**Background**

We sell servo drives and motors to machine builders, mostly through our web shop. Customers with rotary tables, heavy belts and vertical axes need a 3 kW high-inertia AC servo motor with a holding brake and an absolute encoder. It ships singly by parcel and is lifted out by hand. Returned motors are repaired and sent back.

**Goals**

- 14.3 N m rated at 2000 rpm, 43 N m peak, 3000 rpm at most.
- Runs on our 200 V drive, which gives 17 A rms continuously and 72 A peak.
- Turns loads of up to 400 kg cm² with a load-to-rotor inertia ratio of no more than 5.
- Carries 784 N radially at the middle of the shaft end and 343 N axially; bearings last 20,000 h at 2000 rpm.
- Holds 25 N m at standstill with the power off, and releases on 24 V ±10 %.
- Reports 23-bit absolute position, and keeps its turn count on the drive's 3.6 V battery.
- Encoder and connectors can be replaced without disturbing the bearings.
- Connectors arrive clean.

**Constraints**

- Mounting: 176 mm square flange, pilot 114.3 h7 × 3.2 mm, four 13.5 mm holes on a 200 mm circle.
- Shaft end: 35 h6 over 75 mm, standing out 80 mm, with a 10 × 8 × 50 key.
- Customers' cables fit bayonet receptacles with MIL-DTL-5015 inserts, 22-23 for power and 20-29 for signals, both facing up, square to the shaft.
- No more than 220 mm behind the mounting face and 155 mm above the shaft axis; otherwise within the flange's square. No more than 19 kg.
- IP67 with cables fitted; air up to 40 °C; no fan.
- 6,000 a year.
- The maker is an electric-motor builder. Dedicated tooling is acceptable where other motors on this flange can share it. Final assembly is by hand, so internal plugs must fit one way only.

# The design

**Inertia sets the rotor**

A ratio of 5 on 400 kg cm² asks for a rotor of at least 80 kg cm². Inertia grows with the fourth power of diameter, so I compare a slim rotor with a fat one. At 100 mm the core has to be about 90 mm long, and the motor then reaches some 234 mm behind its face, past the 220 allowed. At 118.4 mm, 54 mm of core is enough: ½ × 4.5 kg × (0.059 m)² is 78 kg cm², the end plates add 8, and shaft and brake bring the total to about 90.

That rotor needs a shear stress of 12 kPa at its surface for 14.3 N m (torque over twice its volume), and 36 kPa at peak. The load can therefore sit straight on the shaft. A gearbox would add backlash and length for nothing.

The rotor has ten poles of buried block magnets, two rows of 30 × 26.5 × 4 mm. Magnets bonded to the surface would hang on their glue alone, or need a sleeve in the air gap. Buried ones are held by steel bridges about 0.9 mm thick: at 3000 rpm a 24 g magnet pulls with 125 N, or 2.6 MPa over its two bridges, and the pole cap roughly doubles that.

**Winding for this drive**

At 17 A the drive asks for 0.84 N m per ampere. That means at least 152 V between lines at 3000 rpm (0.84 × 314 / √3); with cold magnets I estimate 172 V, under 200 V before the winding's own drop under load, which must still be worked out. Twelve teeth carry 39 turns each of 1.12 mm wire, two coils in series and two such pairs in parallel per phase.

I choose a closed stator ring over joined segments. The bore stays round without a joining fixture, but a needle has to wind through 4 mm slot mouths, so copper fills only 35 % of the slot. I accept the price: at the 16.1 A that I expect 14.3 N m to take, each wire carries 8.2 A/mm², and twelve coils of 6.9 m lose about 130 W hot. Both lamination shapes come from one die, the rotor's sheet from inside the stator's bore, in 0.5 mm M400-50A.

**Getting the heat out, and keeping the stator in**

With no fan, the frame is the radiator. A die-cast barrel would need draft over its 129 mm and conducts about half as well as 6063, so the frame is an extrusion with deep grooves in three sides. The fourth side is flat for the power connection. Its corner channels leave 12.7 mm from each mounting hole's centre to the wall, enough for an M12 washer.

The stator is shrunk in with 0.22 mm of interference. With the frame at 110 °C and the core at 120 °C, aluminium has grown 0.34 mm and steel 0.19, so about 0.07 mm remains. I estimate that this still holds several hundred newton metres against the 43 N m peak.

Flange and rear plate are die-cast A380, with 1° of draft or more and 0.6 mm of stock on the turned faces. The frame's stepped bores are cut in one chucking, so both ends line up with the stator.

**Shaft and bearings**

The front bearing's centre lies 59 mm behind the radial load, and the rear one 126 mm further back. The front therefore carries 784 × 185 / 126 = 1,150 N, the rear 370 N. A 6208 in front takes the axial load both ways, between a shoulder and a screwed retainer. The retainer matters because the aluminium seat opens by more than its 0.02 mm grip when warm. Behind, a 6206 floats against a wave washer, since the frame outgrows the shaft by about 0.1 mm. An O-ring in its seat keeps it from creeping.

With washer and axial load added, the 6208 sees about 1.6 kN. Against a rating of 32.5 kN that is some 70,000 h at 2000 rpm.

The shaft is C45. Its end is given, and 784 N bends it with under 10 MPa at the front circlip groove. With a notch factor of 4 it stays under 40, against C45's fatigue strength of some 250.

**A brake that opens hot and weak**

A permanent-magnet brake is compact, but it opens only within a band of current and closes again when overdriven. Here the current runs from 1.44 A (26.4 V, cold) to 0.82 A (21.6 V, 130 °C). A spring brake only needs enough.

Six springs of 167 N press an armature against a lined disc. Two faces at a mean radius of 51 mm and a friction of 0.28 hold 2 × 0.28 × 1,000 N × 0.051 m = 28.6 N m. The magnet has to beat those 1,000 N across 0.25 mm; I estimate 1,200 N at the lowest voltage. Spacers faced to each measured stack set that gap.

The brake sits between stator and rear plate, on the bearing's own boss. The disc's spline is just large enough for the 62 mm bearing to pass through, so the brake can be built on the plate and slid over the finished rotor.

**Encoder and connections**

A resolver would stand the heat better but can't give 23 bits, so I use a reflective glass disc. One read head would turn every micrometre of run-out into angle error; two opposite heads are averaged. A ring magnet and two magnetic latches (on the board, not drawn) count turns on the battery. The hub's screw is non-magnetic stainless steel, so that it leads none of the brake's stray flux to them.

The encoder sits outside the rear plate under a moulded PBT-GF30 cover with its own lid. The power receptacle stands on a moulded box over a window in the frame. Its leads are soldered on the bench and lie in loops of 90 to 110 mm, so the box lifts 70 mm for someone to reach the plugs. All plugs are keyed, and a peg lets the box seat one way only. The phase plug and socket are PPS, for 150 °C.

O-rings seal both frame joints, the cover and the lid; flat gaskets seal the box and receptacles, bonded seals the brake screws, and a lip seal the shaft. The frame and mounting screws stay outside the sealed space.

**Building and repairing it**

The wound, varnished stator goes into the hot frame. The rotor, with brake hub and rear bearing already on it, is pressed into the front bearing; flange and rotor then enter the frame together. The rear plate follows with its brake, held open by 24 V through the window while the spline is turned into mesh. Encoder, cover, lid and power box come last, then tape over both receptacles.

For a repair, the encoder comes off from behind and the power box from above; the bearings stay shut. A new encoder needs its zero stored again.

**Against the brief**

- Rated and peak torque: to be tested. I estimate 15 N m at 17 A and 44 N m at 72 A.
- 3000 rpm on 200 V: to be tested under load.
- Inertia ratio: met, 400 / 90 = 4.4.
- Shaft loads of 784 N and 343 N: met, by the sums above. Bearing fatigue life: met at about 70,000 h against 20,000; grease life at running temperature is to be tested.
- Holding torque: to be tested. It works out at 28.6 N m, but at only 25 with a friction of 0.245, so each batch of linings needs a test. Release at 21.6 V: to be tested. The brake holds a stopped shaft; it isn't for stopping one.
- 23 bits and turn count: to be tested. The sensors and disc are drawn, the latches aren't.
- Mounting (pilot 114.3 mm, holes on 200), shaft end (35 × 80 mm) and receptacles (22-23 and 20-29): met, as asked.
- Length 198.5 mm (limit 220), height above the axis 139 mm (155), width 176 mm (176), mass about 17 kg (19): met.
- IP67, and 40 °C without a fan: to be tested. The current density makes heat the main risk: before release, the winding's temperature must be calculated from its 130 W, the iron loss and the brake's 22 W.
- Encoder and connector replacement, one-way plugs, clean connectors: met.
- 6,000 a year: not shown; assembly hours are still to be added up. Shared tooling: other motor lengths can use the same dies, but the slot wedge's mould fits only this one and needs exchangeable inserts.

Weak spots remain. Shrinking can open the frame's front bore and let the rotor sit up to 0.05 mm off centre, 6 % of the air gap; that bore must be finish-turned after shrinking. The encoder cover's foot also fits upside down, so only the assembler's eye puts its connector on top; it needs an off-centre peg. Several small receptacle and cover screws stand close to walls, where a driver's room must be checked, and the box's M3 × 38 screws are made to order.

design.py (build123d, millimetres) builds the pieces and their assembly, and ends with product, the parts list, where each made piece names the folder of its shop programs. Its other words: bodies: what moves as one, the first standing still; joins: how the copies of a body hold; joints: a tree, each at 0 in the pose drawn; after: joints that move first; stops: copies that meet at the end of a range; springs: their two ends; cables: drawn only; order: each copy with the way it comes from, and how far; show: about six seconds of the product at work; stands: false if it is held, hung or bolted down; mounted: what a wall, door or bench holds; in_place: wound, tied or threaded where it sits; carries: the load of its use; yearly: how many are made in a year; spec: the ratings, loads, sizes and flows of such a product; drives: what moves each axis; tools: tool points with their payload. Part 1 of 3:

FILE: design.py
"""3 kW high-inertia AC servo motor with holding brake, on a 176 mm flange.

The motor's own frame: z along the shaft, 0 at the mounting face; y toward the receptacles.
Names that end in _Z are stations along the shaft in that frame.
"""
import math

from build123d import *


DRAFT = 1  # degrees, on castings and mouldings
STOCK = 0.6  # on the machined faces of die castings
PLAY = 0.04  # on the diameter of spigots and slip fits, finish-turned to H7/g6
GRIP = 0.04  # interference of the rotor's pressed seats
STATOR_GRIP = 0.22  # the frame is shrunk on at 180 C; with it at 110 C and the core at 120 C, 0.07 is left, which holds 9 kN and 700 N m
BEARING_GRIP, SEAT_GRIP = 0.01, 0.02  # k5 journals; the front bearing's N7 seat
LEAD_IN = 0.5
ROOT = 0.5  # radius at turned shoulders
EDGE_BREAK = 0.3  # on the flange's cut edges, which the fitter carries the motor by
CORD, CORD_GROOVE_W, CORD_GROOVE_DEEP = 1.5, 2.15, 1.2  # O-rings
GASKET_T, GASKET_GAP = 1, 0.8  # flat gaskets of 50 Shore, free and squeezed by about 250 N a screw
CLEAR = {3: 3.4, 4: 4.5, 5: 5.5, 6: 6.6}  # clearance holes, by thread
SINK_D = {4: 8.96, 5: 11.2}  # ISO 10642 heads, by thread
SMALL_HOLE = 3.2  # for M3 in boards and receptacles
KEY_GRIP, KEY_PLAY = 0.02, 0.02  # P9 keyways in the shaft, JS9 in the hubs

# Front flange: 176 square, pilot 114.3 h7 x 3.2, four M12 on PCD 200
FLANGE_W, FLANGE_T, FLANGE_CORNER_D = 176, 18, 232
MOUNT_PCD, MOUNT_HOLE, FLANGE_EDGE = 200, 13.5, 0.8
PILOT_D, PILOT_H = 114.3, 3.2
RECESS_IN, RECESS_OUT = 36, PILOT_D / 2 - 4.5  # radii of the recess in the pilot
NOTCH_W, NOTCH_DEEP = 13, 9
FLANGE_WALL, RIB_W, FLANGE_RIBS = 6.5, 4, 8
SPIGOT_H, SPIGOT_WALL = 5, 4.5
POCKET_WALL, POCKET_DEEP, MOUNT_BOSS_D, CORE_HOLE_D = 4, 13, 22, 4
SEAL_BORE, SEAL_D, SEAL_W, SEAL_SEAT_Z = 38, 62, 7, -4.5
WEB_HOLE, WEB_Z, FRONT_SHOULDER_D = 54, -7.6, 70
FRONT_BOSS_D, FRONT_EAR_D, RETAINER_NIP = 90, 9, 0.2  # the bearing stands proud of its boss by the nip
RETAINER_D, RETAINER_BORE, RETAINER_T, RETAINER_PCD, RETAINER_THREAD_DEEP = 108, 71, 4, 92, 9

# Bearings (bore, outside, width) and their rings
FRONT_BEARING, FRONT_BEARING_Z = (40, 80, 18), -28  # 6208
REAR_BEARING, REAR_BEARING_Z = (30, 62, 16), -153  # 6206
WAVE_WASHER = dict(od=61.6, bore=52.3, t=0.7, high=2.8)  # free height 5.5
SHAFT_CLIP = dict(t=1.75, lug=6, b=4.4, hole=2.5, groove=37.5, gap=5.6, slot=1.85)  # DIN 471, 40
REAR_CLIP = dict(t=1.5, lug=5, b=3.5, hole=2, groove=28.6, gap=4.2, slot=1.6)  # DIN 471, 30

# Frame
FRAME_HALF, CHANNEL, CHANNEL_SLOPE = 87, 58, 7
FRAME_REAR_Z = -147
DEEP_GROOVES = [(24.5, 29.5, 81), (31.5, 36.5, 78.5), (38.5, 44, 77)]  # from, to, floor
FLUTE_R, FLUTE_PITCH = 1, 3.3
LAND_FLUTES = [46.5 + k * FLUTE_PITCH for k in range(3)]
CHANNEL_FLUTES = [67 + k * FLUTE_PITCH for k in range(5)]
EXTRUDED_BORE, FRONT_BORE, STATOR_D, REAR_BORE = 155, 157, 160, 163
BOLT_X, BOLT_Y, BOLT_THREAD_DEEP = -50, 79.5, 18
DOWEL_AT, DOWEL_D, DOWEL_L, DOWEL_DEEP = (-BOLT_X, BOLT_Y), 4, 10, 7
WINDOW_W, WINDOW_L, WINDOW_R, WINDOW_Z = 32, 32, 6, -118
GROMMET_WALL, GROMMET_BRIM, GROMMET_BEAD = 1.2, 2, 0.7
EARTH_X, EARTH_Z, BOX_THREAD_DEEP = 11, -95, 5.3

# Rear plate
PLATE_T, PAD_H = 7, 6.5
PAD_LONG, PAD_WIDE, PAD_NARROW, PAD_RIB = 80, 59, 56, 1.5
BRAKE_SCREW_PCD, BRAKE_SCREW_ANGLES = 152, (10, -14)
BRAKE_DOWEL_ANGLE = 270
BONDED_SEAL = dict(bore=4.5, web=5.4, d=7, t=1, lip=0.1)
COVER_SCREW_X, COVER_SCREW_Y, COVER_THREAD_DEEP = 35, 24, 8
REAR_BOSS_D, REAR_BOSS_H, PLATE_RIBS = 72, 11, 6
COVER_BORE, HOLDER_SEAT_D, SHAFT_PASS_D = 68, 60, 31

# Stator: 12 slots
# With the magnets at 100 C the motor gives 15.1 N m at 17 A rms and 44 N m at 72 A peak; cold, it makes 172 V between lines at 3000 rpm.
SLOTS, SHEET, SHEETS, STACK_FRONT_Z = 12, 0.5, 108, -36.5
STATOR_BORE, TOOTH_W, SHOE_X, YOKE_X, SLOT_MOUTH = 120, 14, 61.8, 71, 4
RIM_NOTCH_W, RIM_NOTCH_DEEP = 4, 1
LINER, LINER_R, LINER_CUFF = 0.25, 0.5, 2.5
SADDLE, SADDLE_R, CHEEK_H, CHEEK_T, FINE_DRAFT = 4, 1.5, 12, 2, 0.5
FOOT_PEG_X, FOOT_PEG_D, FOOT_PEG_HOLE, FOOT_PEG_H = 74.5, 2, 2.1, 3
PEG_D, PEG_H = 1.6, 2.4
WEDGE_W, WEDGE_T, WEDGE_R = 10, 1, 0.6
WIRE_D, COIL_BUILD, TAIL_X, TAIL_Y = 1.12, 7.3, 68.5, 6
BOARD_T, STAR_BOARD_D, STAR_BOARD_BORE = 1.6, 157, 122

# Keyed plugs under the power box: width, thickness and length of the socket, and the pitch of its contacts
PHASE_SOCKET, PHASE_SOCKET_TOP, PHASE_PAD_Y = dict(w=20, t=8, l=15, pitch=6.2), 78, 75
BRAKE_SOCKET, BRAKE_NECK_L = dict(w=10, t=7, l=8, pitch=3), 4
PLUG_OUT = 8

# Rotor: 10 poles; the full core gives it 91 kg cm2
POLES, ROTOR_D, POLE_VALLEY_D = 10, 118.4, 116
MAGNET_W, MAGNET_T, MAGNET_L, MAGNET_X, MAGNET_ROWS, MAGNET_PLAY = 30, 4, 26.5, 51.2, 2, 0.1
END_PLATE_D, END_PLATE_T = 115, 3

# Shaft: end 35 h6 x 80 with a DIN 6885 key
SHAFT_D, SHAFT_OUT, SHAFT_FIT_L, KEYWAY_REACH = 35, 80, 75, 55
COLLAR_D, CORE_SEAT_D, NECK_D = 50, 40, 36
STUB_D, STUB_PLAY, STUB_L, STUB_THREAD_DEEP = 10, 0.01, 5.5, 10
HUB_PIN_D, HUB_PIN_L, HUB_PIN_DEEP, HUB_PIN_R = 2, 6, 4, 8
CENTRE_D, STUB_CENTRE_D = 6.7, 4.6
OUTPUT_KEY = dict(b=10, h=8, l=50, t1=5, t2=3.3)
CORE_KEY = dict(b=12, h=8, l=50, t1=5, t2=3.3)
HUB_KEY = dict(b=8, h=7, l=20, t1=4, t2=3.3)

# Brake
BRAKE_D, BRAKE_T, BRAKE_RIM_D, BRAKE_RIM_T = 142, 18, 161, 7
BACK_D, BACK_BORE, BACK_H = 132, 76, 3  # the iron behind the coil stands out into the rear plate's dish
COIL_GROOVE_IN, COIL_GROOVE_OUT, COIL_GROOVE_DEEP, CUP_WALL = 44, 58, 15, 1.2
BRAKE_COIL_H, BRAKE_LEAD_D, BRAKE_LEAD_DEEP = 12, 5, 5
LEAD_SLEEVE = (4, 4.8, 9)  # bore, outside, length
BRAKE_PCD, SPRING_PCD, SPRINGS, SPACERS, SPACER_START = 126, 129, 6, 3, 30
SPRING = dict(wire=1.6, outer=9, coils=4.5, free=18.8)  # 167 N each as fitted: the brake holds 28.6 N m at a friction of 0.28, and 25 down to 0.245
SPRING_POCKET_D, SPRING_POCKET_DEEP = 9.5, 14
AIR_GAP, ARMATURE_T, ARMATURE_BORE = 0.25, 5, 72
DISC_D, DISC_T, LINING_T, LINING_BORE = 114, 2, 1.5, 90
FIXED_PLATE_T, FIXED_PLATE_BORE, FIXED_PLATE_FLAT = 5, 84, 59.5
SPACER_D, SPACER_EDGE, SPACER_THREAD_DEEP = 9, 0.3, 12
SPLINE_MODULE, SPLINE_TEETH, SPLINE_L, SPLINE_BACKLASH, SPLINE_LEAD = 2, 33, 12, 0.1, 2  # the rear bearing passes through the disc's teeth
HUB_Z, HUB_NECK_D, HUB_NOSE_D, HUB_NOSE_L = -108, 46, 40, 1.5

# Encoder cover and lid
FOOT_T, COVER_L, COVER_D, LID_T = 3.5, 32, 75.5, 6
COVER_RIB_W, COVER_RIB_R = 9, 40.5
TOWER_W, TOWER_L, TOWER_TOP, TOWER_CHIN = 39.5, 38.3, 61, 41
LID_SCREW_R, LID_SCREW_ANGLES, LID_NOTCH_W, LID_NOTCH_DEEP = 36.5, (0, 65, 115, 180, 270), 4.8, 2.3
PRY_W, PRY_H, PRY_R, PRY_ANGLE = 6, 1, 35, 290
WALL = 2.5  # of the mouldings

# Encoder
CODE_DISC_D, CODE_DISC_T, CODE_DISC_BORE, TRACK_R = 38, 1, 12, 15
CENTRING_PLAY = 0.1  # room to centre the disc's track on the hub's bore, to 0.005 under a microscope, before its glue is cured
ENCODER_HUB_D, ENCODER_NOSE_L, SENSOR_GAP = 22, 1.8, 1.5
TURN_MAGNET_D, TURN_MAGNET_T = 18, 1
HOLDER_D, HOLDER_H, HOLDER_LEAD, HOLDER_PCD, HOLDER_START = HOLDER_SEAT_D - 0.5, 14, 0.4, 48, 30
CRUSH_RIBS, CRUSH_RIB_D, CRUSH = 6, 1.2, 0.04  # they centre the holder in its seat, however it has shrunk
GATE_FLAT = 0.5  # the holder's gate lies on a flat this deep, so that its vestige clears the seat
BOARD_PEG_D, BOARD_PEG_HOLE, BOARD_PEG_SLOT, BOARD_PEG_R = 2, 2.05, 2.6, 26.2
ENCODER_BOARD_D, ENCODER_BOARD_BORE = 58, 10
SENSOR, SOCKET, SOCKET_Y = (5, 5, 1), (12, 5, 4.3), 18

# Power box; rows are (height, rear, front, half width) about the receptacle
BOX_Z, BOX_H, BOX_CORNER_R, BOX_ROOF = -118.5, 35, 3, 3
BOX_ROWS = [(0, -28, 32.5, 26), (6.5, -27.9, 32.4, 25.9), (22, -27.6, 29, 25.6), (BOX_H, -27.4, 28.8, 25.4)]
BOX_SCREW_X, BOX_SCREW_Y = 23.2, 21
BOX_HEAD_D, BOX_HEAD_DEEP, BOX_COLLAR_H = 6.2, 2.3, 5.5
BOX_PEG_AT, BOX_PEG_D, BOX_PEG_OUT = (26.6, -10), 3.4, 3.5  # it lets the box seat one way round only

# Bayonet receptacles on square flanges, MIL-DTL-5015: shell 22 with insert 22-23, and shell 20 with insert 20-29
POWER_RECEPTACLE = dict(barrel=34.9, high=25.5, flange=41.3, holes=31.75, body=28, cups=6)
SIGNAL_RECEPTACLE = dict(barrel=31.75, high=19.5, flange=38.1, holes=29.4, body=22, cups=5)
RECEPTACLE_FLANGE_T, RECEPTACLE_BODY_L, SIGNAL_COLLAR_D, SIGNAL_COLLAR_H = 2.5, 5, 34, 2
POWER_PIN_D, POWER_PIN_R, SIGNAL_PIN_D = 2.4, 8.3, 1.6  # contacts of size 12 and 16
TAPE_T, LABEL_T = 0.2, 0.2
RATING_LABEL, RATING_LABEL_Z = (50, 31), -84
WARNING_SIDE, WARNING_LABEL_Z = 18, -32
LID_LABEL = (35, 13)

# Stations and patterns that follow from the sizes
AXIS_HEIGHT = FLANGE_W / 2
FRAME_L = -FLANGE_T - FRAME_REAR_Z
DOWEL_OUT = DOWEL_L - DOWEL_DEEP
FLANGE_DOWEL_DEEP = DOWEL_OUT + 0.7
REAR_FACE_Z = FRAME_REAR_Z - PLATE_T
PAD_Z = REAR_FACE_Z - PAD_H
LID_Z = PAD_Z - COVER_L
TOWER_Z = PAD_Z - TOWER_L / 2
STACK_L = SHEET * SHEETS
STACK_REAR_Z = STACK_FRONT_Z - STACK_L
STACK_MID_Z = STACK_FRONT_Z - STACK_L / 2
STAR_BOARD_Z = STACK_REAR_Z - CHEEK_H
PEG_X = YOKE_X + CHEEK_T / 2
TOOTH_START = 180 / SLOTS  # a slot lies at the top, under the phase socket
FRONT_BOSS_Z = FRONT_BEARING_Z + RETAINER_NIP
COLLAR_Z = STACK_FRONT_Z + END_PLATE_T
FRONT_CLIP_Z = FRONT_BEARING_Z + FRONT_BEARING[2]
CORE_REAR_Z = STACK_REAR_Z - END_PLATE_T
HUB_L = HUB_Z - REAR_BEARING_Z - REAR_BEARING[2]
HUB_KEY_Z = HUB_Z - HUB_L / 2 + 1
WAVE_SEAT_Z = REAR_BEARING_Z - WAVE_WASHER["high"]
POLE_Z = FRAME_REAR_Z + SPIGOT_H + BRAKE_T
ARMATURE_Z = POLE_Z + AIR_GAP
DISC_Z = ARMATURE_Z + ARMATURE_T + LINING_T
FIXED_PLATE_Z = DISC_Z + DISC_T + LINING_T
SPACER_L = FIXED_PLATE_Z - POLE_Z  # each set is faced to its own armature and lined disc, which sets the air gap
SPRING_FITTED = SPRING_POCKET_DEEP + AIR_GAP
STUB_Z = PAD_Z - 1
ENCODER_BOARD_Z = PAD_Z - HOLDER_H
ENCODER_HUB_L = STUB_Z - ENCODER_BOARD_Z - SENSOR[2] - SENSOR_GAP - CODE_DISC_T
BOX_Y = FRAME_HALF + GASKET_GAP
BOX_SEAT = BOX_H - BOX_ROOF - BOX_COLLAR_H
BOX_HOLE_STEP = BOX_SEAT - 5  # where the pins of the two mould halves meet


def polar(radius, angle):
    return radius * math.cos(math.radians(angle)), radius * math.sin(math.radians(angle))


def around(radius, count, start=0):
    return [polar(radius, start + k * 360 / count) for k in range(count)]


def corners(x, y):
    return [(x, y), (-x, y), (-x, -y), (x, -y)]


def pinwheel(x, y):
    return [(x, y), (-y, x), (-x, -y), (y, -x)]


def lean(depth, angle=DRAFT):
    """How far a drafted wall moves over that depth."""
    return abs(depth) * math.tan(math.radians(angle))


BOLTS = pinwheel(BOLT_X, BOLT_Y)
MOUNT_HOLES = around(MOUNT_PCD / 2, 4, 45)
CORE_HOLES = pinwheel(BOLT_X - 10.5, BOLT_Y - 3.5)  # between the flange's notches and its mounting holes
BRAKE_SCREWS = [spot for angle in BRAKE_SCREW_ANGLES for spot in around(BRAKE_SCREW_PCD / 2, 2, angle)]
COVER_SCREWS = corners(COVER_SCREW_X, COVER_SCREW_Y)
HOLDER_SCREWS = around(HOLDER_PCD / 2, 3, HOLDER_START)
LID_SCREWS = [polar(LID_SCREW_R, a) for a in LID_SCREW_ANGLES]
PHASE_PADS = [(k * PHASE_SOCKET["pitch"], PHASE_PAD_Y) for k in (-1, 0, 1)]
BOX_SCREWS = corners(BOX_SCREW_X, BOX_SCREW_Y)
RETAINER_SCREWS = around(RETAINER_PCD / 2, 4, 45)
BRAKE_DOWEL_AT = polar(BRAKE_SCREW_PCD / 2, BRAKE_DOWEL_ANGLE)
HUB_PIN_AT = (0, HUB_PIN_R)  # in line with the keys, so that the encoder's zero keeps its place to the poles
BOARD_PEGS = around(BOARD_PEG_R, 2)
READ_HEADS = around(TRACK_R, 2)  # opposite each other: their mean is free of the disc's run-out and of the shaft's shift in its bearing
SPRING_POCKETS = around(SPRING_PCD / 2, SPRINGS)
SPACER_SEATS = around(BRAKE_PCD / 2, SPACERS, SPACER_START)
POWER_PINS = [(0, 0), *around(POWER_PIN_R, 7)]
SIGNAL_PINS = [(0, 0), *around(4, 5, 90), *around(8, 11, 90)]


def outline(points, plane=Plane.XY):
    """A face through points (x, y), or (x, y, corner radius)."""
    with BuildSketch(plane) as face:
        with BuildLine():
            Polyline(*[p[:2] for p in points], close=True)
        make_face()
        for radius in sorted({p[2] for p in points if len(p) == 3}):
            spots = [p[:2] for p in points if p[2:] == (radius,)]
            fillet([v for v in face.vertices() if any(math.dist((v.X, v.Y), spot) < 1e-4 for spot in spots)], radius)
    return face.sketch


def half_section(points):
    """A face through points (radius, z), to be revolved about z."""
    return outline(points, Plane.XZ)


def drafted(sketch, start, end, angle=DRAFT, radius=0):
    """A prism over a sketch that lies at z = start and narrows toward z = end, where its edges may be rounded."""
    prism = Solid.extrude(sketch.face(), (0, 0, abs(end - start)))
    prism = prism.draft(prism.faces().filter_by(Plane.XY, reverse=True), Plane.XY, angle)
    if radius:
        prism = prism.fillet(radius, prism.faces().sort_by(Axis.Z)[-1].edges())
    return Pos(0, 0, start) * (prism if end > start else prism.mirror(Plane.XY))


def pin(d, start, end, angle=DRAFT):
    """A round boss or cored hole, d across at z = start, that narrows toward z = end."""
    way = Plane((0, 0, start), z_dir=(0, 0, end - start))
    return Solid.make_cone(d / 2, d / 2 - lean(end - start, angle), abs(end - start), way)


def drilled(d, start, end, drill=None, drill_end=None):
    """A blind hole from z = start to end; a tapped one goes on at its tap drill's size."""
    drill, drill_end = drill or d, end if drill_end is None else drill_end
    tip = drill_end + math.copysign(0.18 * drill, end - start)
    step = [(drill / 2, end), (drill / 2, drill_end)] if drill < d else []
    return Solid.revolve(half_section([(0, start), (d / 2, start), (d / 2, end), *step, (0, tip)]).face(), 360, Axis.Z)


def tapped(d, start, deep, way):
    """A blind metric thread, drilled three pitches deeper."""
    pitch = {3: 0.5, 4: 0.7, 5: 0.8, 6: 1}[d]
    return drilled(d, start, start + way * deep, d - pitch, start + way * (deep + 3 * pitch))


def open_slot(x, y, width, angle):
    """A round-ended notch from (x, y) outward."""
    with BuildSketch() as slot:
        with Locations(Location((x, y, 0), (0, 0, angle))):
            with Locations((10, 0)):
                SlotCenterToCenter(20, width)
    return slot.sketch


def cord_groove(bore, z):
    """The section of an O-ring groove about z, on a spigot that enters this bore."""
    floor, half = bore / 2 - CORD_GROOVE_DEEP, CORD_GROOVE_W / 2
    return half_section([(floor, z - half), (bore / 2 + 1, z - half), (bore / 2 + 1, z + half), (floor, z + half)])


# ---------------------------------------------------------------- Housings

FRONT_CORD_Z = -FLANGE_T - 2.2
SEAL_LEAD = [(SEAL_D / 2 + 0.4, PILOT_H), (SEAL_D / 2, PILOT_H - 1.2)]
# Turned faces, as (radius, z) in the order of cutting
FLANGE_FRONT_FACES = [(SEAL_D / 2 - 2, PILOT_H), (PILOT_D / 2 - LEAD_IN, PILOT_H), (PILOT_D / 2, PILOT_H - LEAD_IN), (PILOT_D / 2, 0, ROOT), (FLANGE_CORNER_D / 2 + 1, 0)]
FLANGE_SEAL_BORE = [*SEAL_LEAD, (SEAL_D / 2, SEAL_SEAT_Z, ROOT), (WEB_HOLE / 2, SEAL_SEAT_Z), (WEB_HOLE / 2, WEB_Z - 1)]
FRONT_SPIGOT_R = (FRONT_BORE - PLAY) / 2
FLANGE_REAR_FACES = [(FRONT_SPIGOT_R - SPIGOT_WALL - 2, -FLANGE_T - SPIGOT_H), (FRONT_SPIGOT_R - LEAD_IN, -FLANGE_T - SPIGOT_H), (FRONT_SPIGOT_R, -FLANGE_T - SPIGOT_H + LEAD_IN),
                     (FRONT_SPIGOT_R, -FLANGE_T, ROOT), (FLANGE_CORNER_D / 2 - FLANGE_EDGE, -FLANGE_T), (FLANGE_CORNER_D / 2 + 1, 1 + FLANGE_EDGE - FLANGE_T)]
FRONT_SEAT_R = (FRONT_BEARING[1] - SEAT_GRIP) / 2
FLANGE_BEARING_BORE = [(FRONT_SEAT_R + LEAD_IN, FRONT_BOSS_Z), (FRONT_SEAT_R, FRONT_BOSS_Z + LEAD_IN), (FRONT_SEAT_R, FRONT_CLIP_Z, ROOT),
                       (FRONT_SHOULDER_D / 2, FRONT_CLIP_Z), (FRONT_SHOULDER_D / 2, WEB_Z, ROOT), (WEB_HOLE / 2 - 2, WEB_Z)]


def flange_outline():
    with BuildSketch() as plate:
        Rectangle(FLANGE_W, FLANGE_W)
        Circle(FLANGE_CORNER_D / 2, mode=Mode.INTERSECT)
        fillet(plate.vertices(), 2)
    return plate.sketch


def flange_pockets():
    """The cored pockets in the mounting face, between the rim, the bosses and their ribs"""
    with BuildSketch() as pockets:
        Rectangle(FLANGE_W - 2 * POCKET_WALL, FLANGE_W - 2 * POCKET_WALL)
        Circle(FRONT_BORE / 2 - 0.5, mode=Mode.SUBTRACT)
        with Locations(*around(MOUNT_PCD / 2 + MOUNT_BOSS_D / math.sqrt(2), 4, 45)):
            RectangleRounded(2 * MOUNT_BOSS_D, 2 * MOUNT_BOSS_D, MOUNT_BOSS_D / 2, mode=Mode.SUBTRACT)
        with PolarLocations(0, 4):
            add(open_slot(BOLT_X, BOLT_Y, NOTCH_W + 2 * POCKET_WALL, 90), mode=Mode.SUBTRACT)
        with PolarLocations(FLANGE_W / 2, 8):
            Rectangle(FLANGE_W / 4, RIB_W, mode=Mode.SUBTRACT)
        fillet(pockets.vertices(), 1.3)
    return [drafted(face, STOCK, -POCKET_DEEP, 2.5, 0.6) for face in pockets.faces()]


def flange_casting():
    joint, face, spigot_end, boss_end = -FLANGE_T - STOCK, STOCK, -FLANGE_T - SPIGOT_H - STOCK, FRONT_BOSS_Z - STOCK
    pilot, nose, spigot, boss = PILOT_D / 2 + STOCK, PILOT_H + STOCK, FRONT_BORE / 2 + STOCK, FRONT_BOSS_D / 2
    inside, seal, seat = FRONT_BORE / 2 - SPIGOT_WALL, SEAL_D / 2 - STOCK, FRONT_BEARING[1] / 2 - STOCK
    with BuildPart() as casting:
        add(drafted(flange_outline(), joint, face))
        revolve(half_section([(0, nose), (pilot - 0.1, nose), (pilot + 0.1, face), (spigot + 0.1, joint), (spigot - 0.1, spigot_end), (0, spigot_end)]), Axis.Z)
        # The dish behind the face, with the bearing boss and its ribs
        revolve(half_section([(0, -FLANGE_WALL), (inside - 0.7, -FLANGE_WALL, 3), (inside, spigot_end), (0, spigot_end)]), Axis.Z, mode=Mode.SUBTRACT)
        revolve(half_section([(0, -FLANGE_WALL), (boss + 2.5, -FLANGE_WALL), (boss + 0.7, -FLANGE_WALL - 1.2, 2), (boss, boss_end), (0, boss_end)]), Axis.Z)
        rib = outline(corners((inside - boss) / 2 + 2, RIB_W / 2 + 0.4))
        with PolarLocations((inside + boss) / 2, FLANGE_RIBS):
            add(drafted(rib, -FLANGE_WALL + 1, -FLANGE_T, 2))
        with Locations(*RETAINER_SCREWS):
            add(pin(FRONT_EAR_D + 1.2, -FLANGE_WALL + 1, boss_end, 1.5))
            add(pin(3.1, boss_end, boss_end + 8, 2), mode=Mode.SUBTRACT)
            add(pin(5.6, nose, 1 - POCKET_DEEP, 3), mode=Mode.SUBTRACT)
        # The recess inside the pilot and the cored bore
        revolve(half_section([(RECESS_IN, nose), (RECESS_IN + 0.5, -3, 1.5), (RECESS_OUT - 0.5, -3, 1.5), (RECESS_OUT, nose)]), Axis.Z, mode=Mode.SUBTRACT)
        revolve(half_section([(0, nose), (seal + 0.2, nose), (seal - 0.2, SEAL_SEAT_Z + STOCK, 1), (WEB_HOLE / 2 - STOCK + 0.1, SEAL_SEAT_Z + STOCK), (WEB_HOLE / 2 - STOCK - 0.1, WEB_Z - STOCK),
                              (FRONT_SHOULDER_D / 2 - STOCK - 0.2, WEB_Z - STOCK, 1), (FRONT_SHOULDER_D / 2 - STOCK, FRONT_CLIP_Z - STOCK), (seat - 0.3, FRONT_CLIP_Z - STOCK, 1),
                              (seat + 0.3, boss_end), (0, boss_end)]), Axis.Z, mode=Mode.SUBTRACT)
        with PolarLocations(0, 4):
            add(drafted(open_slot(BOLT_X, BOLT_Y, NOTCH_W + 0.6, 90), face, -NOTCH_DEEP, 3), mode=Mode.SUBTRACT)
        add(flange_pockets(), mode=Mode.SUBTRACT)
        slit, beside = outline([(x, y, 1.7) for x, y in corners(1.9, 7)]), (FLANGE_W / 2 - 5.3, MOUNT_HOLES[0][1] - 3)
        for x, y in corners(*beside):  # cores beside the mounting holes
            add([drafted(place * slit, face, -POCKET_DEEP, 2.5, 0.8) for place in (Pos(x, y), Pos(y, x) * Rot(0, 0, 90))], mode=Mode.SUBTRACT)
        with Locations(*CORE_HOLES):
            add(pin(CORE_HOLE_D, face, -POCKET_DEEP, 2.5), mode=Mode.SUBTRACT)
        with Locations(*BOLTS):
            add(pin(CLEAR[6] - 0.6, -NOTCH_DEEP, joint, 2), mode=Mode.SUBTRACT)
        with Locations(*MOUNT_HOLES):
            add(pin(MOUNT_HOLE - 0.5, face, joint, 1.5), mode=Mode.SUBTRACT)
    return casting.part


def make_front_flange():
    far = FLANGE_CORNER_D / 2 + 1
    with BuildPart() as flange:
        add(flange_casting())
        revolve(half_section([*FLANGE_FRONT_FACES, (far, 10), (FLANGE_FRONT_FACES[0][0], 10)]), Axis.Z, mode=Mode.SUBTRACT)
        revolve(half_section([(0, PILOT_H), *FLANGE_SEAL_BORE, (0, WEB_Z - 1)]), Axis.Z, mode=Mode.SUBTRACT)
        revolve(half_section([*FLANGE_REAR_FACES, (far, -40), (0, -40), (0, FRONT_BOSS_Z), (FLANGE_REAR_FACES[0][0], FRONT_BOSS_Z)]), Axis.Z, mode=Mode.SUBTRACT)
        revolve(half_section([(0, FRONT_BOSS_Z), *FLANGE_BEARING_BORE, (0, WEB_Z)]), Axis.Z, mode=Mode.SUBTRACT)
        revolve(cord_groove(FRONT_BORE, FRONT_CORD_Z), Axis.Z, mode=Mode.SUBTRACT)
        with Locations(*RETAINER_SCREWS):
            add(tapped(4, FRONT_BOSS_Z, RETAINER_THREAD_DEEP, 1), mode=Mode.SUBTRACT)
        with Locations(*MOUNT_HOLES):
            Hole(MOUNT_HOLE / 2)
            add(pin(MOUNT_HOLE + 2 * FLANGE_EDGE, -FLANGE_T, 2 * FLANGE_EDGE - FLANGE_T, 45), mode=Mode.SUBTRACT)
        with Locations(*BOLTS):
            Hole(CLEAR[6] / 2)
        with Locations((*DOWEL_AT, -FLANGE_T)):  # the dowel's hole has a flat floor, as a cored pocket lies behind it
            Cylinder((DOWEL_D + 0.2) / 2, FLANGE_DOWEL_DEEP, align=(Align.CENTER, Align.CENTER, Align.MIN), mode=Mode.SUBTRACT)
        # Broken edges: all of the mounting face's, the sides of the joint face, and both rims of the pilot's recess
        level = lambda z: flange.edges().filter_by(Plane.XY).filter_by_position(Axis.Z, z - 0.01, z + 0.01)
        chamfer(level(0).filter_by(lambda e: e.center().length > PILOT_D / 2 + 1), EDGE_BREAK)
        chamfer(level(-FLANGE_T).filter_by(GeomType.LINE).sort_by(SortBy.LENGTH)[-4:], EDGE_BREAK)
        inner, outer = RECESS_IN - EDGE_BREAK, RECESS_OUT + EDGE_BREAK
        revolve(half_section([(inner, PILOT_H), (inner + 1, PILOT_H - 1), (outer - 1, PILOT_H - 1), (outer, PILOT_H)]), Axis.Z, mode=Mode.SUBTRACT)
    return flange.part


def make_bearing_retainer():
    """It clamps the front bearing's outer ring against its shoulder, so that the ring neither shuttles nor creeps"""
    with BuildPart() as retainer:
        revolve(washer_section(RETAINER_BORE, RETAINER_D, RETAINER_T), Axis.Z)
        with Locations(*[(x, y, RETAINER_T) for x, y in RETAINER_SCREWS]):
            CounterSinkHole(CLEAR[4] / 2, SINK_D[4] / 2, counter_sink_angle=90)
    return retainer.part


def body_outline(bolt_seats=False):
    """The cross that frame and rear plate share: a flat top, and deep grooves in the sides and the underside."""
    points = []
    for side in range(4):
        half = [(CHANNEL, CHANNEL + CHANNEL_SLOPE, 1.5), (CHANNEL, FRAME_HALF, 1)]
        if side:
            for start, end, floor in reversed(DEEP_GROOVES):
                half += [(end, FRAME_HALF, 0.9), (end, floor, 1.2), (start, floor, 1.2), (start, FRAME_HALF, 0.9)]
        other = [(-x, y, r) for x, y, r in reversed(half)]
        if bolt_seats and side:  # the last groove slopes up to leave a seat for the washer
            start, end, floor = DEEP_GROOVES[-1]
            other[-5:-3] = [(-start, FRAME_HALF - 5.5, 1)]
        points += [(*pinwheel(x, y)[side], r) for x, y, r in half + other]
    return outline(points)


def frame_profile():
    with BuildSketch() as profile:
        add(body_outline())
        flutes = [(way * x, FRAME_HALF) for x in LAND_FLUTES for way in (-1, 1)] + [(way * CHANNEL, y) for y in CHANNEL_FLUTES for way in (-1, 1)]
        with Locations(*[spot for x, y in flutes for spot in pinwheel(x, y)]):
            Circle(FLUTE_R, mode=Mode.SUBTRACT)
        Circle(EXTRUDED_BORE / 2, mode=Mode.SUBTRACT)
    return profile.sketch


FRAME_BORE = [(REAR_BORE / 2 + 0.5, FRAME_REAR_Z), (REAR_BORE / 2, FRAME_REAR_Z + 1), (REAR_BORE / 2, STACK_REAR_Z - 4), (STATOR_D / 2, STACK_REAR_Z - 1),
              (STATOR_D / 2, STACK_FRONT_Z), (FRONT_BORE / 2, STACK_FRONT_Z), (FRONT_BORE / 2, -FLANGE_T)]
FRAME_MOUTH = [(FRONT_BORE / 2 + 0.5, -FLANGE_T), (FRONT_BORE / 2, -FLANGE_T - 1)]
FRAME_TOP = Plane((0, FRAME_HALF, 0), x_dir=(0, 0, 1), z_dir=(0, 1, 0))  # x along the shaft
BOX_PEG_HOLE = BOX_PEG_D + 0.6


def make_frame():
    with BuildPart() as frame:
        extrude(Pos(0, 0, FRAME_REAR_Z) * frame_profile(), FRAME_L)
        revolve(half_section([(0, FRAME_REAR_Z), *FRAME_BORE[:-1], *reversed(FRAME_MOUTH), (0, -FLANGE_T)]), Axis.Z, mode=Mode.SUBTRACT)
        for z, way in ((-FLANGE_T, -1), (FRAME_REAR_Z, 1)):
            with Locations(*BOLTS):
                add(tapped(6, z, BOLT_THREAD_DEEP, way), mode=Mode.SUBTRACT)
            with Locations(DOWEL_AT):
                add(drilled(DOWEL_D, z, z + way * DOWEL_DEEP, DOWEL_D - 0.2, z + way * (DOWEL_DEEP + 1)), mode=Mode.SUBTRACT)
        # Under the power box: its threads and its peg's hole, which are blind to keep water out, the window for the leads and the earth point
        add([FRAME_TOP * Pos(BOX_Z + x, y) * tapped(3, 0, BOX_THREAD_DEEP, -1) for x, y in BOX_SCREWS], mode=Mode.SUBTRACT)
        add(FRAME_TOP * Pos(BOX_Z, 0) * Pos(BOX_PEG_AT) * drilled(BOX_PEG_HOLE, 0, -BOX_PEG_OUT), mode=Mode.SUBTRACT)
        with BuildSketch(FRAME_TOP):
            with Locations((WINDOW_Z, 0)):
                RectangleRounded(WINDOW_L, WINDOW_W, WINDOW_R)
            with Locations((EARTH_Z, EARTH_X)):
                Circle(4 / 2)
        extrude(amount=-15, mode=Mode.SUBTRACT)
    return frame.part


def window_outline(grow):
    with BuildSketch() as window:
        RectangleRounded(WINDOW_L + 2 * grow, WINDOW_W + 2 * grow, WINDOW_R + grow)
    return window.sketch


def make_lead_grommet():
    """It lines the frame's window, and its bead follows the bore. Its origin lies on the frame's top; x runs along the shaft"""
    bore = Plane((-WINDOW_L, 0, -FRAME_HALF), z_dir=(1, 0, 0))
    with BuildPart() as grommet:
        extrude(window_outline(GROMMET_BEAD), 12, (0, 0, -1))
        add(Solid.make_cylinder(REAR_BORE / 2, 2 * WINDOW_L, bore), mode=Mode.INTERSECT)
        extrude(window_outline(0), 12, (0, 0, -1))
        add(Solid.make_cylinder(REAR_BORE / 2 - GROMMET_WALL, 2 * WINDOW_L, bore), mode=Mode.SUBTRACT)
        extrude(window_outline(GROMMET_BRIM), GROMMET_WALL)
        extrude(window_outline(-GROMMET_WALL), 12, both=True, mode=Mode.SUBTRACT)
        fillet(grommet.faces().sort_by(Axis.Z)[-1].edges(), 0.6)
    return grommet.part


# The rear plate's origin lies on its joint with the frame
PAD_FACE, WAVE_SEAT = PAD_Z - FRAME_REAR_Z, WAVE_SEAT_Z - FRAME_REAR_Z
REAR_CORD, COVER_CORD, SEAT_CORD = 2.2, PAD_FACE - 2.4, 2
REAR_SPIGOT_R, BRAKE_PILOT_R, COVER_SPIGOT_R = (REAR_BORE - PLAY) / 2, (REAR_BOSS_D - 3 * PLAY) / 2, (COVER_BORE - 0.2) / 2
PLATE_INNER_FACES = [(REAR_BEARING[1] / 2 - 2, REAR_BOSS_H), (BRAKE_PILOT_R - LEAD_IN, REAR_BOSS_H), (BRAKE_PILOT_R, REAR_BOSS_H - LEAD_IN), (BRAKE_PILOT_R, SPIGOT_H, ROOT),
                     (REAR_SPIGOT_R - LEAD_IN, SPIGOT_H), (REAR_SPIGOT_R, SPIGOT_H - LEAD_IN), (REAR_SPIGOT_R, 0, ROOT), (106, 0)]
PLATE_BEARING_BORE = [(REAR_BEARING[1] / 2 + LEAD_IN, REAR_BOSS_H), (REAR_BEARING[1] / 2, REAR_BOSS_H - LEAD_IN), (REAR_BEARING[1] / 2, WAVE_SEAT),
                      (SHAFT_PASS_D / 2, WAVE_SEAT), (SHAFT_PASS_D / 2, PAD_FACE - 1)]
PLATE_PAD_FACES = [(HOLDER_SEAT_D / 2 - 2, PAD_FACE - SPIGOT_H), (COVER_SPIGOT_R - LEAD_IN, PAD_FACE - SPIGOT_H), (COVER_SPIGOT_R, PAD_FACE - SPIGOT_H + LEAD_IN), (COVER_SPIGOT_R, PAD_FACE), (52, PAD_FACE)]
PLATE_HOLDER_SEAT = [(HOLDER_SEAT_D / 2 + LEAD_IN, PAD_FACE - SPIGOT_H), (HOLDER_SEAT_D / 2, PAD_FACE - SPIGOT_H + LEAD_IN), (HOLDER_SEAT_D / 2, PAD_FACE), (SHAFT_PASS_D / 2 - 2, PAD_FACE)]


def pad_outline(grow=0.0):
    """The stepped outline of the encoder's pad and of its cover's foot."""
    long, wide, narrow, rib = PAD_LONG / 2 + grow, PAD_WIDE / 2 + grow, PAD_NARROW / 2 + grow, COVER_RIB_W / 2 + grow
    quarter = [(long + PAD_RIB, rib - 0.5, 1), (long, rib + 1, 1), (long, wide, 3), (narrow, wide, 3), (narrow, long, 2)]
    half = quarter + [(-x, y, r) for x, y, r in reversed(quarter)]
    return outline(half + [(-x, -y, r) for x, y, r in half])


def rear_plate_casting():
    spigot, inside, boss, seat = REAR_BORE / 2 + STOCK, REAR_BORE / 2 - SPIGOT_WALL - 0.5, REAR_BOSS_D / 2 + STOCK, REAR_BEARING[1] / 2 - STOCK
    ring_end, boss_end, pad, lip_end, floor = SPIGOT_H + STOCK, REAR_BOSS_H + STOCK, PAD_FACE - STOCK, PAD_FACE - SPIGOT_H - STOCK, -3.5
    with BuildPart() as casting:
        add(drafted(body_outline(bolt_seats=True), STOCK, -PLATE_T, radius=0.6))
        add(drafted(pad_outline(0.2), -PLATE_T, pad, 1.7))
        revolve(half_section([(0, pad), (COVER_BORE / 2 + STOCK + 0.1, pad), (COVER_BORE / 2 + STOCK - 0.1, lip_end), (0, lip_end)]), Axis.Z)
        # Inside: the spigot, the bearing boss, ribs and the bosses of the screws
        revolve(half_section([(0, STOCK), (spigot + 0.1, STOCK), (spigot - 0.1, ring_end), (0, ring_end)]), Axis.Z)
        revolve(half_section([(0, ring_end), (inside, ring_end), (inside - 0.5, floor, 2), (0, floor)]), Axis.Z, mode=Mode.SUBTRACT)
        revolve(half_section([(0, boss_end), (boss - 0.1, boss_end), (boss + 0.4, floor + 1.5, 2), (boss + 3, floor), (0, floor)]), Axis.Z)
        rib = outline(corners((inside - boss) / 2 + 2, RIB_W / 2 + 0.2))
        with PolarLocations((inside + boss) / 2, PLATE_RIBS, 30):
            add(drafted(rib, floor - 1, SPIGOT_H - BACK_H - 1, 2))
        with Locations(*COVER_SCREWS):
            add(pin(9, floor - 1, 0, 2))
        with Locations(*BRAKE_SCREWS):
            add(pin(10.5, floor - 1, ring_end, 2))
            add(pin(CLEAR[4] - 0.5, ring_end, floor, 2), mode=Mode.SUBTRACT)
        with Locations(BRAKE_DOWEL_AT):
            add(pin(9, floor - 1, ring_end, 2))
            add(pin(DOWEL_D - 0.5, ring_end, SPIGOT_H - DOWEL_OUT - 1, 2), mode=Mode.SUBTRACT)
        revolve(half_section([(0, boss_end), (seat + 0.3, boss_end), (seat - 0.3, WAVE_SEAT + STOCK, 1), (SHAFT_PASS_D / 2 - STOCK + 0.15, WAVE_SEAT + STOCK), (SHAFT_PASS_D / 2 - STOCK - 0.15, pad),
                              (HOLDER_SEAT_D / 2 - STOCK - 0.2, pad, 1), (HOLDER_SEAT_D / 2 - STOCK + 0.2, lip_end), (0, lip_end)]), Axis.Z, mode=Mode.SUBTRACT)
        # Under the cover's foot: cored leads for its screws, and cores that thin the pad
        with Locations(*COVER_SCREWS):
            add(pin(3.1, pad, -PLATE_T + 2, 2), mode=Mode.SUBTRACT)
        with Locations(*corners(PAD_NARROW / 2 - 4.5, PAD_LONG / 2 - 4.5)):
            add(pin(4, pad, -PLATE_T, 3), mode=Mode.SUBTRACT)
        moat = COVER_BORE / 2 + 1.2
        revolve(half_section([(moat, pad), (moat + 0.3, pad + 5.5, 0.8), (moat + 2.7, pad + 5.5, 0.8), (moat + 3, pad)]), Axis.Z, mode=Mode.SUBTRACT)
    return casting.part


def make_rear_plate():
    with BuildPart() as plate:
        add(rear_plate_casting())
        revolve(half_section([*PLATE_INNER_FACES, (PLATE_INNER_FACES[-1][0], 20), (PLATE_INNER_FACES[0][0], 20)]), Axis.Z, mode=Mode.SUBTRACT)
        revolve(half_section([(0, REAR_BOSS_H), *PLATE_BEARING_BORE, (0, PAD_FACE - 1)]), Axis.Z, mode=Mode.SUBTRACT)
        revolve(half_section([*PLATE_PAD_FACES, (PLATE_PAD_FACES[-1][0], -30), (PLATE_PAD_FACES[0][0], -30)]), Axis.Z, mode=Mode.SUBTRACT)
        revolve(half_section([(0, PAD_FACE - SPIGOT_H), *PLATE_HOLDER_SEAT, (0, PAD_FACE)]), Axis.Z, mode=Mode.SUBTRACT)
        revolve(cord_groove(REAR_BORE, REAR_CORD), Axis.Z, mode=Mode.SUBTRACT)
        revolve(cord_groove(COVER_BORE, COVER_CORD), Axis.Z, mode=Mode.SUBTRACT)
        # An O-ring in the seat keeps the floating bearing centred and from creeping when the plate is warm
        with Locations((0, 0, SEAT_CORD)):
            Cylinder(REAR_BEARING[1] / 2 + CORD_GROOVE_DEEP, CORD_GROOVE_W, mode=Mode.SUBTRACT)
        with Locations(BRAKE_DOWEL_AT):
            add(drilled(DOWEL_D + 0.2, SPIGOT_H, SPIGOT_H - DOWEL_OUT - 1), mode=Mode.SUBTRACT)
        with Locations(*BOLTS):
            Hole(CLEAR[6] / 2)
        with Locations(*BRAKE_SCREWS):
            Hole(CLEAR[4] / 2)
        with Locations(*HOLDER_SCREWS):
            Hole(3 / 2)
        with Locations(*COVER_SCREWS):
            add(tapped(4, PAD_FACE, COVER_THREAD_DEEP, 1), mode=Mode.SUBTRACT)
        with Locations(DOWEL_AT):
            add(drilled(DOWEL_D + 0.2, 0, -DOWEL_OUT - 1), mode=Mode.SUBTRACT)
    return plate.part


# The encoder cover's origin lies on the pad
LEDGE = -COVER_L + CORD_GROOVE_W  # the seat of the lid's O-ring
LID_SPIGOT_D = COVER_BORE - 2 * CORD_GROOVE_DEEP
TOWER_PLANE = Plane((0, TOWER_TOP, -TOWER_L / 2), x_dir=(0, 0, 1), z_dir=(0, 1, 0))


def receptacle_holes(sizes):
    return corners(sizes["holes"] / 2, sizes["holes"] / 2)


def cup_outline(grow=0.0, ears=False):
    """The cup with its three ribs; the lid has two more ears under the tower."""
    with BuildSketch() as cup:
        Circle(COVER_D / 2 + grow)
        with PolarLocations(COVER_RIB_R + grow - 4, 3, 180, 270):
            RectangleRounded(8, COVER_RIB_W + 2 * grow, 1.5)
        if ears:
            with Locations(*[(x, y) for x, y in LID_SCREWS if y > 1]):
                RectangleRounded(6.8, 11, 1.5)
        fillet([v for v in cup.vertices() if abs(math.hypot(v.X, v.Y) - COVER_D / 2 - grow) < 1e-4], 0.6)
    return cup.sketch


def cover_room():
    """What the core forms: the bore up to the ledge, and pockets in the ribs and the tower's foot"""
    bore, hole = COVER_BORE / 2, LID_SPIGOT_D / 2 + 0.25
    with BuildPart() as room:
        revolve(half_section([(0, 0), (bore + 0.4, 0), (bore + 0.04, -0.8), (bore - 0.2, LEDGE + 3), (hole + 0.03, LEDGE + 2), (hole, LEDGE), (0, LEDGE)]), Axis.Z)
        with Locations(*[(way * SIGNAL_RECEPTACLE["holes"] / 2, bore + 3.5) for way in (-1, 1)]):
            add(drafted(outline([(x, y, 1.5) for x, y in corners(2.6, 3.6)]), 0, -6))
        with PolarLocations((bore + COVER_RIB_R) / 2, 3, 180, 270):
            add(drafted(outline([(x, y, 1.2) for x, y in corners(1.4, 2.5)]), 0, -19, 0.5))
    return room.part


def tower_room():
    """What the slide forms: the room under the receptacle, the way for its leads, and the pilot holes"""
    floor = TOWER_CHIN + WALL - TOWER_TOP
    with BuildSketch() as pocket:
        RectangleRounded(TOWER_L - 8, TOWER_W - 9, 2)
        with Locations(*receptacle_holes(SIGNAL_RECEPTACLE)):
            Circle(3.6, mode=Mode.SUBTRACT)
        fillet(pocket.vertices(), 1.2)
    with BuildPart() as room:
        add(drafted(pocket.sketch, 0, floor))
        for rear, front, half, bottom in ((-9.4, 10.2, 14.3, 36.5), (-4.1, 9.8, 14, 28), (-9, 13.9, 9.8, 28)):  # it steps down past the lid's screws
            add(drafted(outline([(x, y, 1.5) for x, y in ((front, half), (rear, half), (rear, -half), (front, -half))]), floor + 1, bottom - TOWER_TOP))
        with Locations(*receptacle_holes(SIGNAL_RECEPTACLE)):
            add(pin(2.45, 0, floor + 1, 0.5))
    return TOWER_PLANE * room.part


def make_encoder_cover():
    with BuildPart() as cover:
        add(drafted(pad_outline(), 0, -FOOT_T))
        add(drafted(cup_outline(), 0, -COVER_L))
        tower = drafted(outline([(x, y + 45, 2.5) for x, y in corners(TOWER_W / 2, 22)]), 0, -TOWER_L, radius=1.2)
        chin = outline([(0, -COVER_L), (TOWER_CHIN, -COVER_L), (TOWER_CHIN + 0.2, -TOWER_L - 1), (0, -TOWER_L - 1)], Plane.YZ)
        add(tower - Pos(-TOWER_W, 0, 0) * Solid.extrude(chin.face(), (2 * TOWER_W, 0, 0)))
        split(bisect_by=Plane.XZ.offset(-TOWER_TOP))
        add(cover_room(), mode=Mode.SUBTRACT)
        add(pin(COVER_BORE + 0.08, -COVER_L, LEDGE), mode=Mode.SUBTRACT)
        add(tower_room(), mode=Mode.SUBTRACT)
        with Locations(*COVER_SCREWS):
            add(pin(CLEAR[4] + 0.12, -FOOT_T, 0), mode=Mode.SUBTRACT)
        with Locations(*LID_SCREWS):
            add(pin(1.85, -COVER_L, -COVER_L + 9, 0.5), mode=Mode.SUBTRACT)
    return cover.part


def pry_notch():
    """In the lid's joint face, at the bottom and outside the O-ring: a screwdriver lifts the lid there"""
    return Rot(0, 0, PRY_ANGLE) * drafted(outline([(PRY_R + 2 + x, y, 0.5) for x, y in corners(2, PRY_W / 2)]), 0, -PRY_H, 5)


def make_encoder_lid():
    """Its origin lies on the cover's rim."""
    spigot = LID_SPIGOT_D / 2
    with BuildPart() as lid:
        add(drafted(cup_outline(-lean(COVER_L), ears=True), 0, -LID_T, 2, 0.6))
        revolve(half_section([(0, 0), (spigot + 0.02, 0), (spigot - 0.02, 3.2), (spigot - 0.4, 4), (0, 4)]), Axis.Z)
        revolve(half_section([(0, 4), (spigot - 1.8, 4), (spigot - 2, WALL - LID_T, 1), (0, WALL - LID_T)]), Axis.Z, mode=Mode.SUBTRACT)
        for (x, y), angle in zip(LID_SCREWS, LID_SCREW_ANGLES):
            add(drafted(open_slot(x, y, LID_NOTCH_W, 90 if y > 1 else angle), -LID_T, LID_NOTCH_DEEP - LID_T, 2), mode=Mode.SUBTRACT)
        with Locations(*LID_SCREWS):
            add(pin(2.5, LID_NOTCH_DEEP - LID_T, 0), mode=Mode.SUBTRACT)
        add(pry_notch(), mode=Mode.SUBTRACT)
    return lid.part


def box_sections(inset, top):
    """The power box's outline at each row, set in by a wall."""
    rows = [(min(z, top), rear + inset, front - inset, half - inset) for z, rear, front, half in BOX_ROWS]
    radius = max(BOX_CORNER_R - inset, 1)
    return [outline([(front, half, radius), (rear, half, radius), (rear, -half, radius), (front, -half, radius)], Plane.XY.offset(z)) for z, rear, front, half in rows]

def make_power_box():
    """Its origin lies on its underside, below the receptacle; x runs toward the flange."""
    ceiling, barrel = BOX_H - BOX_ROOF, POWER_RECEPTACLE["barrel"]
    with BuildPart() as box:
        loft(box_sections(0, BOX_H), ruled=True)
        fillet(box.faces().sort_by(Axis.Z)[-1].edges(), 1.2)
        loft(box_sections(WALL, ceiling), ruled=True, mode=Mode.SUBTRACT)
        # Corner columns, and the collar that the receptacle is screwed to from inside
        with Locations(*BOX_SCREWS):
            add(pin(8.2, ceiling + 1, 0, 0.5))
        web = drafted(outline([(BOX_PEG_AT[0] + 3 + x, BOX_PEG_AT[1] + y) for x, y in corners(3, 1.2)]), ceiling + 1, 0, FINE_DRAFT)
        add(web & Solid.make_loft([face.wire() for face in box_sections(WALL / 2, ceiling + 1)], ruled=True))
        with Locations(BOX_PEG_AT):
            add(pin(BOX_PEG_D + 2 * lean(ceiling + 1, FINE_DRAFT), ceiling + 1, -BOX_PEG_OUT, FINE_DRAFT))
        add(pin(barrel + 6, ceiling + 1, BOX_SEAT))
        with Locations(*receptacle_holes(POWER_RECEPTACLE)):
            add(pin(6.4, ceiling + 1, BOX_SEAT))
        add(pin(barrel + 0.6, BOX_SEAT, BOX_H), mode=Mode.SUBTRACT)
        with Locations(*receptacle_holes(POWER_RECEPTACLE)):
            add(pin(2.45, BOX_SEAT, BOX_H - 1.4, 0.5), mode=Mode.SUBTRACT)
        with Locations(*BOX_SCREWS):
            add(pin(BOX_HEAD_D, BOX_H, BOX_H - BOX_HEAD_DEEP), mode=Mode.SUBTRACT)
            add(pin(CLEAR[3] + 0.2, BOX_H, BOX_HOLE_STEP, 0.5), mode=Mode.SUBTRACT)
            add(pin(4.2, 0, BOX_HOLE_STEP, 0.5), mode=Mode.SUBTRACT)
    return box.part


def make_box_gasket():
    _, rear, front, half = BOX_ROWS[0]
    with BuildPart() as gasket:
        with BuildSketch() as window:
            with Locations(((rear + front) / 2, 0)):
                Rectangle(front - rear - 7, 2 * half - 7)
            with Locations(*BOX_SCREWS):
                Circle(5, mode=Mode.SUBTRACT)
            with Locations(*[(x + 5, y) for x, y in BOX_SCREWS if x > 0]):
                Rectangle(10, 10, mode=Mode.SUBTRACT)
            fillet(window.vertices().filter_by(lambda v: abs(v.X - front + 3.5) < 0.01 or abs(v.X - rear - 3.5) < 0.01 or abs(abs(v.Y) - half + 3.5) < 0.01), 1.5)
        extrude(box_sections(0, BOX_H)[0], GASKET_T)
        extrude(window.sketch, GASKET_T, mode=Mode.SUBTRACT)
        with Locations(*BOX_SCREWS):
            Hole(CLEAR[3] / 2)
    return gasket.part


# ---------------------------------------------------------------- Stator

def slot_wall(inset=0.0):
    """A slot's wall about the x axis, from the tip of one shoe along flanks and yoke to the tip of the next."""
    beside = lambda x: tuple(Vector(x, TOOTH_W / 2 + inset).rotate(Axis.Z, -TOOTH_START))[:2]
    shoe = beside(SHOE_X + inset * math.tan(math.radians(45 - TOOTH_START / 2)))
    side = [(shoe[0], -SLOT_MOUTH / 2), shoe, beside(YOKE_X - inset)]
    return [*side, ((YOKE_X - inset) / math.cos(math.radians(TOOTH_START)), 0), *[(x, -y) for x, y in reversed(side)]]


def stator_slot(mouth=STATOR_BORE / 2 - 0.5):
    return outline([(mouth, -SLOT_MOUTH / 2), *slot_wall(), (mouth, SLOT_MOUTH / 2)])


def stator_rim(d):
    """With the notch that a key of the stacking and shrinking fixtures clocks it by."""
    with BuildSketch() as rim:
        Circle(d / 2)
        with PolarLocations(STATOR_D / 2, 1, TOOTH_START):
            Rectangle(2 * RIM_NOTCH_DEEP, RIM_NOTCH_W, mode=Mode.SUBTRACT)
    return rim.sketch


def make_stator_lamination():
    slot, rim = stator_slot(), stator_rim(STATOR_D + STATOR_GRIP)
    with BuildPart() as lamination:
        with BuildSketch():
            add(rim)
            Circle(STATOR_BORE / 2, mode=Mode.SUBTRACT)
            with PolarLocations(0, SLOTS):
                add(slot, mode=Mode.SUBTRACT)
            with PolarLocations(FOOT_PEG_X, SLOTS, TOOTH_START):
                Circle(FOOT_PEG_HOLE / 2, mode=Mode.SUBTRACT)
        extrude(amount=SHEET)
    return lamination.part


LINER_L = STACK_L + 2 * LINER_CUFF
COIL_IN, COIL_OUT, COIL_FLANK = SHOE_X + LINER + 0.05, YOKE_X - LINER - 0.05, TOOTH_W / 2 + LINER + 0.05


def make_slot_liner():
    """One piece of film lines the whole slot and stands out at both ends. Its origin lies on the motor's axis, in the stack's middle."""
    outer, inner = [[wall[0], *[(*corner, radius) for corner in wall[1:-1]], wall[-1]] for wall, radius in ((slot_wall(), LINER_R + LINER), (slot_wall(LINER), LINER_R))]
    with BuildPart() as liner:
        extrude(outline([*outer, *reversed(inner)]), LINER_L / 2, both=True)
    return liner.part


WEDGE_X, WEDGE_TIP = slot_wall(LINER)[0][0], slot_wall(LINER)[3][0] - 0.4


def make_slot_wedge():
    """Slid in after winding: its bar shuts the mouth and laps the liner's ends by 3 mm, its blade parts the two coils. Its origin lies under the bar; z points outward."""
    with BuildPart() as wedge:
        add(drafted(outline(corners(LINER_L / 2, WEDGE_W / 2)), 0, WEDGE_T))
        add(drafted(outline(corners(LINER_L / 2 - 0.1, WEDGE_T / 2 + 0.1)), WEDGE_T, WEDGE_TIP - WEDGE_X, FINE_DRAFT))
        roots = wedge.edges().filter_by(Axis.X).group_by(Axis.Z)[1].filter_by_position(Axis.Y, -WEDGE_T, WEDGE_T)
        fillet(roots, WEDGE_R)
    return wedge.part


def make_tooth_insulator():
    """A cap for a tooth's end; the liners' cuffs lap its sides. Its origin lies on the motor's axis at the stack's end; the tooth runs along x."""
    shoe_tip, lane = Vector(slot_wall()[0][0], -SLOT_MOUTH / 2 - 0.5).rotate(Axis.Z, TOOTH_START), COIL_FLANK + COIL_BUILD
    with BuildSketch() as shoe:
        side = [(STATOR_BORE / 2 - 3, shoe_tip.Y - 0.8), (shoe_tip.X, shoe_tip.Y), (SHOE_X, TOOTH_W / 2)]
        add(outline([*side, *[(x, -y) for x, y in reversed(side)]]))
        Circle(STATOR_BORE / 2, mode=Mode.SUBTRACT)
    saddle = outline([(-TOOTH_W / 2, 0), (TOOTH_W / 2, 0), (TOOTH_W / 2 - lean(SADDLE), SADDLE, SADDLE_R), (lean(SADDLE) - TOOTH_W / 2, SADDLE, SADDLE_R)], Plane.YZ.offset(SHOE_X - 0.5))
    with BuildPart() as insulator:
        add(drafted(shoe.sketch, 0, CHEEK_H, FINE_DRAFT))
        add(drafted(outline([(PEG_X + x, y) for x, y in corners(CHEEK_T / 2, lane + 0.5)]), 0, CHEEK_H, FINE_DRAFT))
        extrude(saddle, YOKE_X - SHOE_X + 1, (1, 0, 0))
        add(drafted(outline([(FOOT_PEG_X + x, y, 0.8) for x, y in corners(2.2, 3)]), 0, CHEEK_T))
        add(drafted(outline([((SHOE_X + YOKE_X) / 2 + x, y, 1) for x, y in corners(3.6, TOOTH_W / 2 - 1.8)]), 0, SADDLE - 1.8, 2), mode=Mode.SUBTRACT)
        with Locations((FOOT_PEG_X, 0)):
            add(pin(FOOT_PEG_D, 0, -FOOT_PEG_H, 2))
        with Locations((PEG_X, 0)):
            add(pin(PEG_D, CHEEK_H, CHEEK_H + PEG_H))
    return insulator.part


def make_coil():
    """39 turns of 1.12 mm wire (1.22 over the enamel) in six layers of up to seven, drawn as their envelope, with both ends. Every second coil is wound the other way round.
    Copper fills 35 % of the slot, and a lane as wide as the mouth stays free for the needle."""
    half_l = STACK_L / 2 + SADDLE
    with BuildPart() as coil:
        with BuildSketch(Plane.YZ.offset(COIL_IN)):
            RectangleRounded(2 * (COIL_FLANK + COIL_BUILD), 2 * (half_l + COIL_BUILD), SADDLE_R + COIL_BUILD)
            RectangleRounded(2 * COIL_FLANK, 2 * half_l, SADDLE_R, mode=Mode.SUBTRACT)
        extrude(amount=COIL_OUT - COIL_IN)
        with BuildSketch(Plane.XY.offset(-half_l - 4)):
            with Locations((TAIL_X, -TAIL_Y), (TAIL_X, TAIL_Y)):
                Circle(WIRE_D / 2)
        extrude(amount=SADDLE + 4 - CHEEK_H - BOARD_T - 1)
    return coil.part


COIL_PAD_HOLE, PHASE_PAD_HOLE, PEG_HOLE = 1.4, 1.8, 1.8


def make_connection_board():
    """A ring with a copper plane for each phase and for the star point."""
    with BuildPart() as board:
        with BuildSketch():
            Circle(STAR_BOARD_D / 2)
            Circle(STAR_BOARD_BORE / 2, mode=Mode.SUBTRACT)
            with PolarLocations(0, SLOTS, TOOTH_START):
                with Locations((TAIL_X, -TAIL_Y), (TAIL_X, TAIL_Y)):
                    Circle(COIL_PAD_HOLE / 2, mode=Mode.SUBTRACT)
                with Locations((PEG_X, 0)):
                    Circle(PEG_HOLE / 2, mode=Mode.SUBTRACT)
            with Locations(*PHASE_PADS):
                Circle(PHASE_PAD_HOLE / 2, mode=Mode.SUBTRACT)
        extrude(amount=BOARD_T)
    return board.part


# ---------------------------------------------------------------- Plugs under the power box
# Their origin lies in the socket's mouth; x runs toward the flange.

def keyed_outline(w, t):
    """Two cut corners let the plug in one way round only."""
    return outline([(t / 2, -w / 2), (t / 2, w / 2), (1.5 - t / 2, w / 2), (-t / 2, w / 2 - 1.5), (-t / 2, 1.5 - w / 2), (1.5 - t / 2, -w / 2)])


def socket_shell(w, t, l, pitch):
    with BuildPart() as shell:
        Box(t, w, l, align=(Align.CENTER, Align.CENTER, Align.MAX))
        extrude(keyed_outline(w - 2, t - 2), 0.7 * l, (0, 0, -1), mode=Mode.SUBTRACT)
    return shell.part


def make_phase_socket():
    with BuildPart() as socket:
        add(socket_shell(**PHASE_SOCKET))
        with BuildSketch(Plane.YZ.offset(PHASE_SOCKET["t"] / 2)):
            with Locations(*[(x, y - PHASE_SOCKET_TOP) for x, y in PHASE_PADS]):
                Circle(PHASE_PAD_HOLE / 2 - 0.15)
        extrude(amount=BOARD_T + 1)
    return socket.part


def make_brake_socket():
    with BuildPart() as socket:
        add(socket_shell(**BRAKE_SOCKET))
        with BuildSketch(Plane.XY.offset(-BRAKE_SOCKET["l"])):
            Circle(BRAKE_LEAD_D / 2 - 0.05)
        extrude(amount=-BRAKE_NECK_L)
    return socket.part
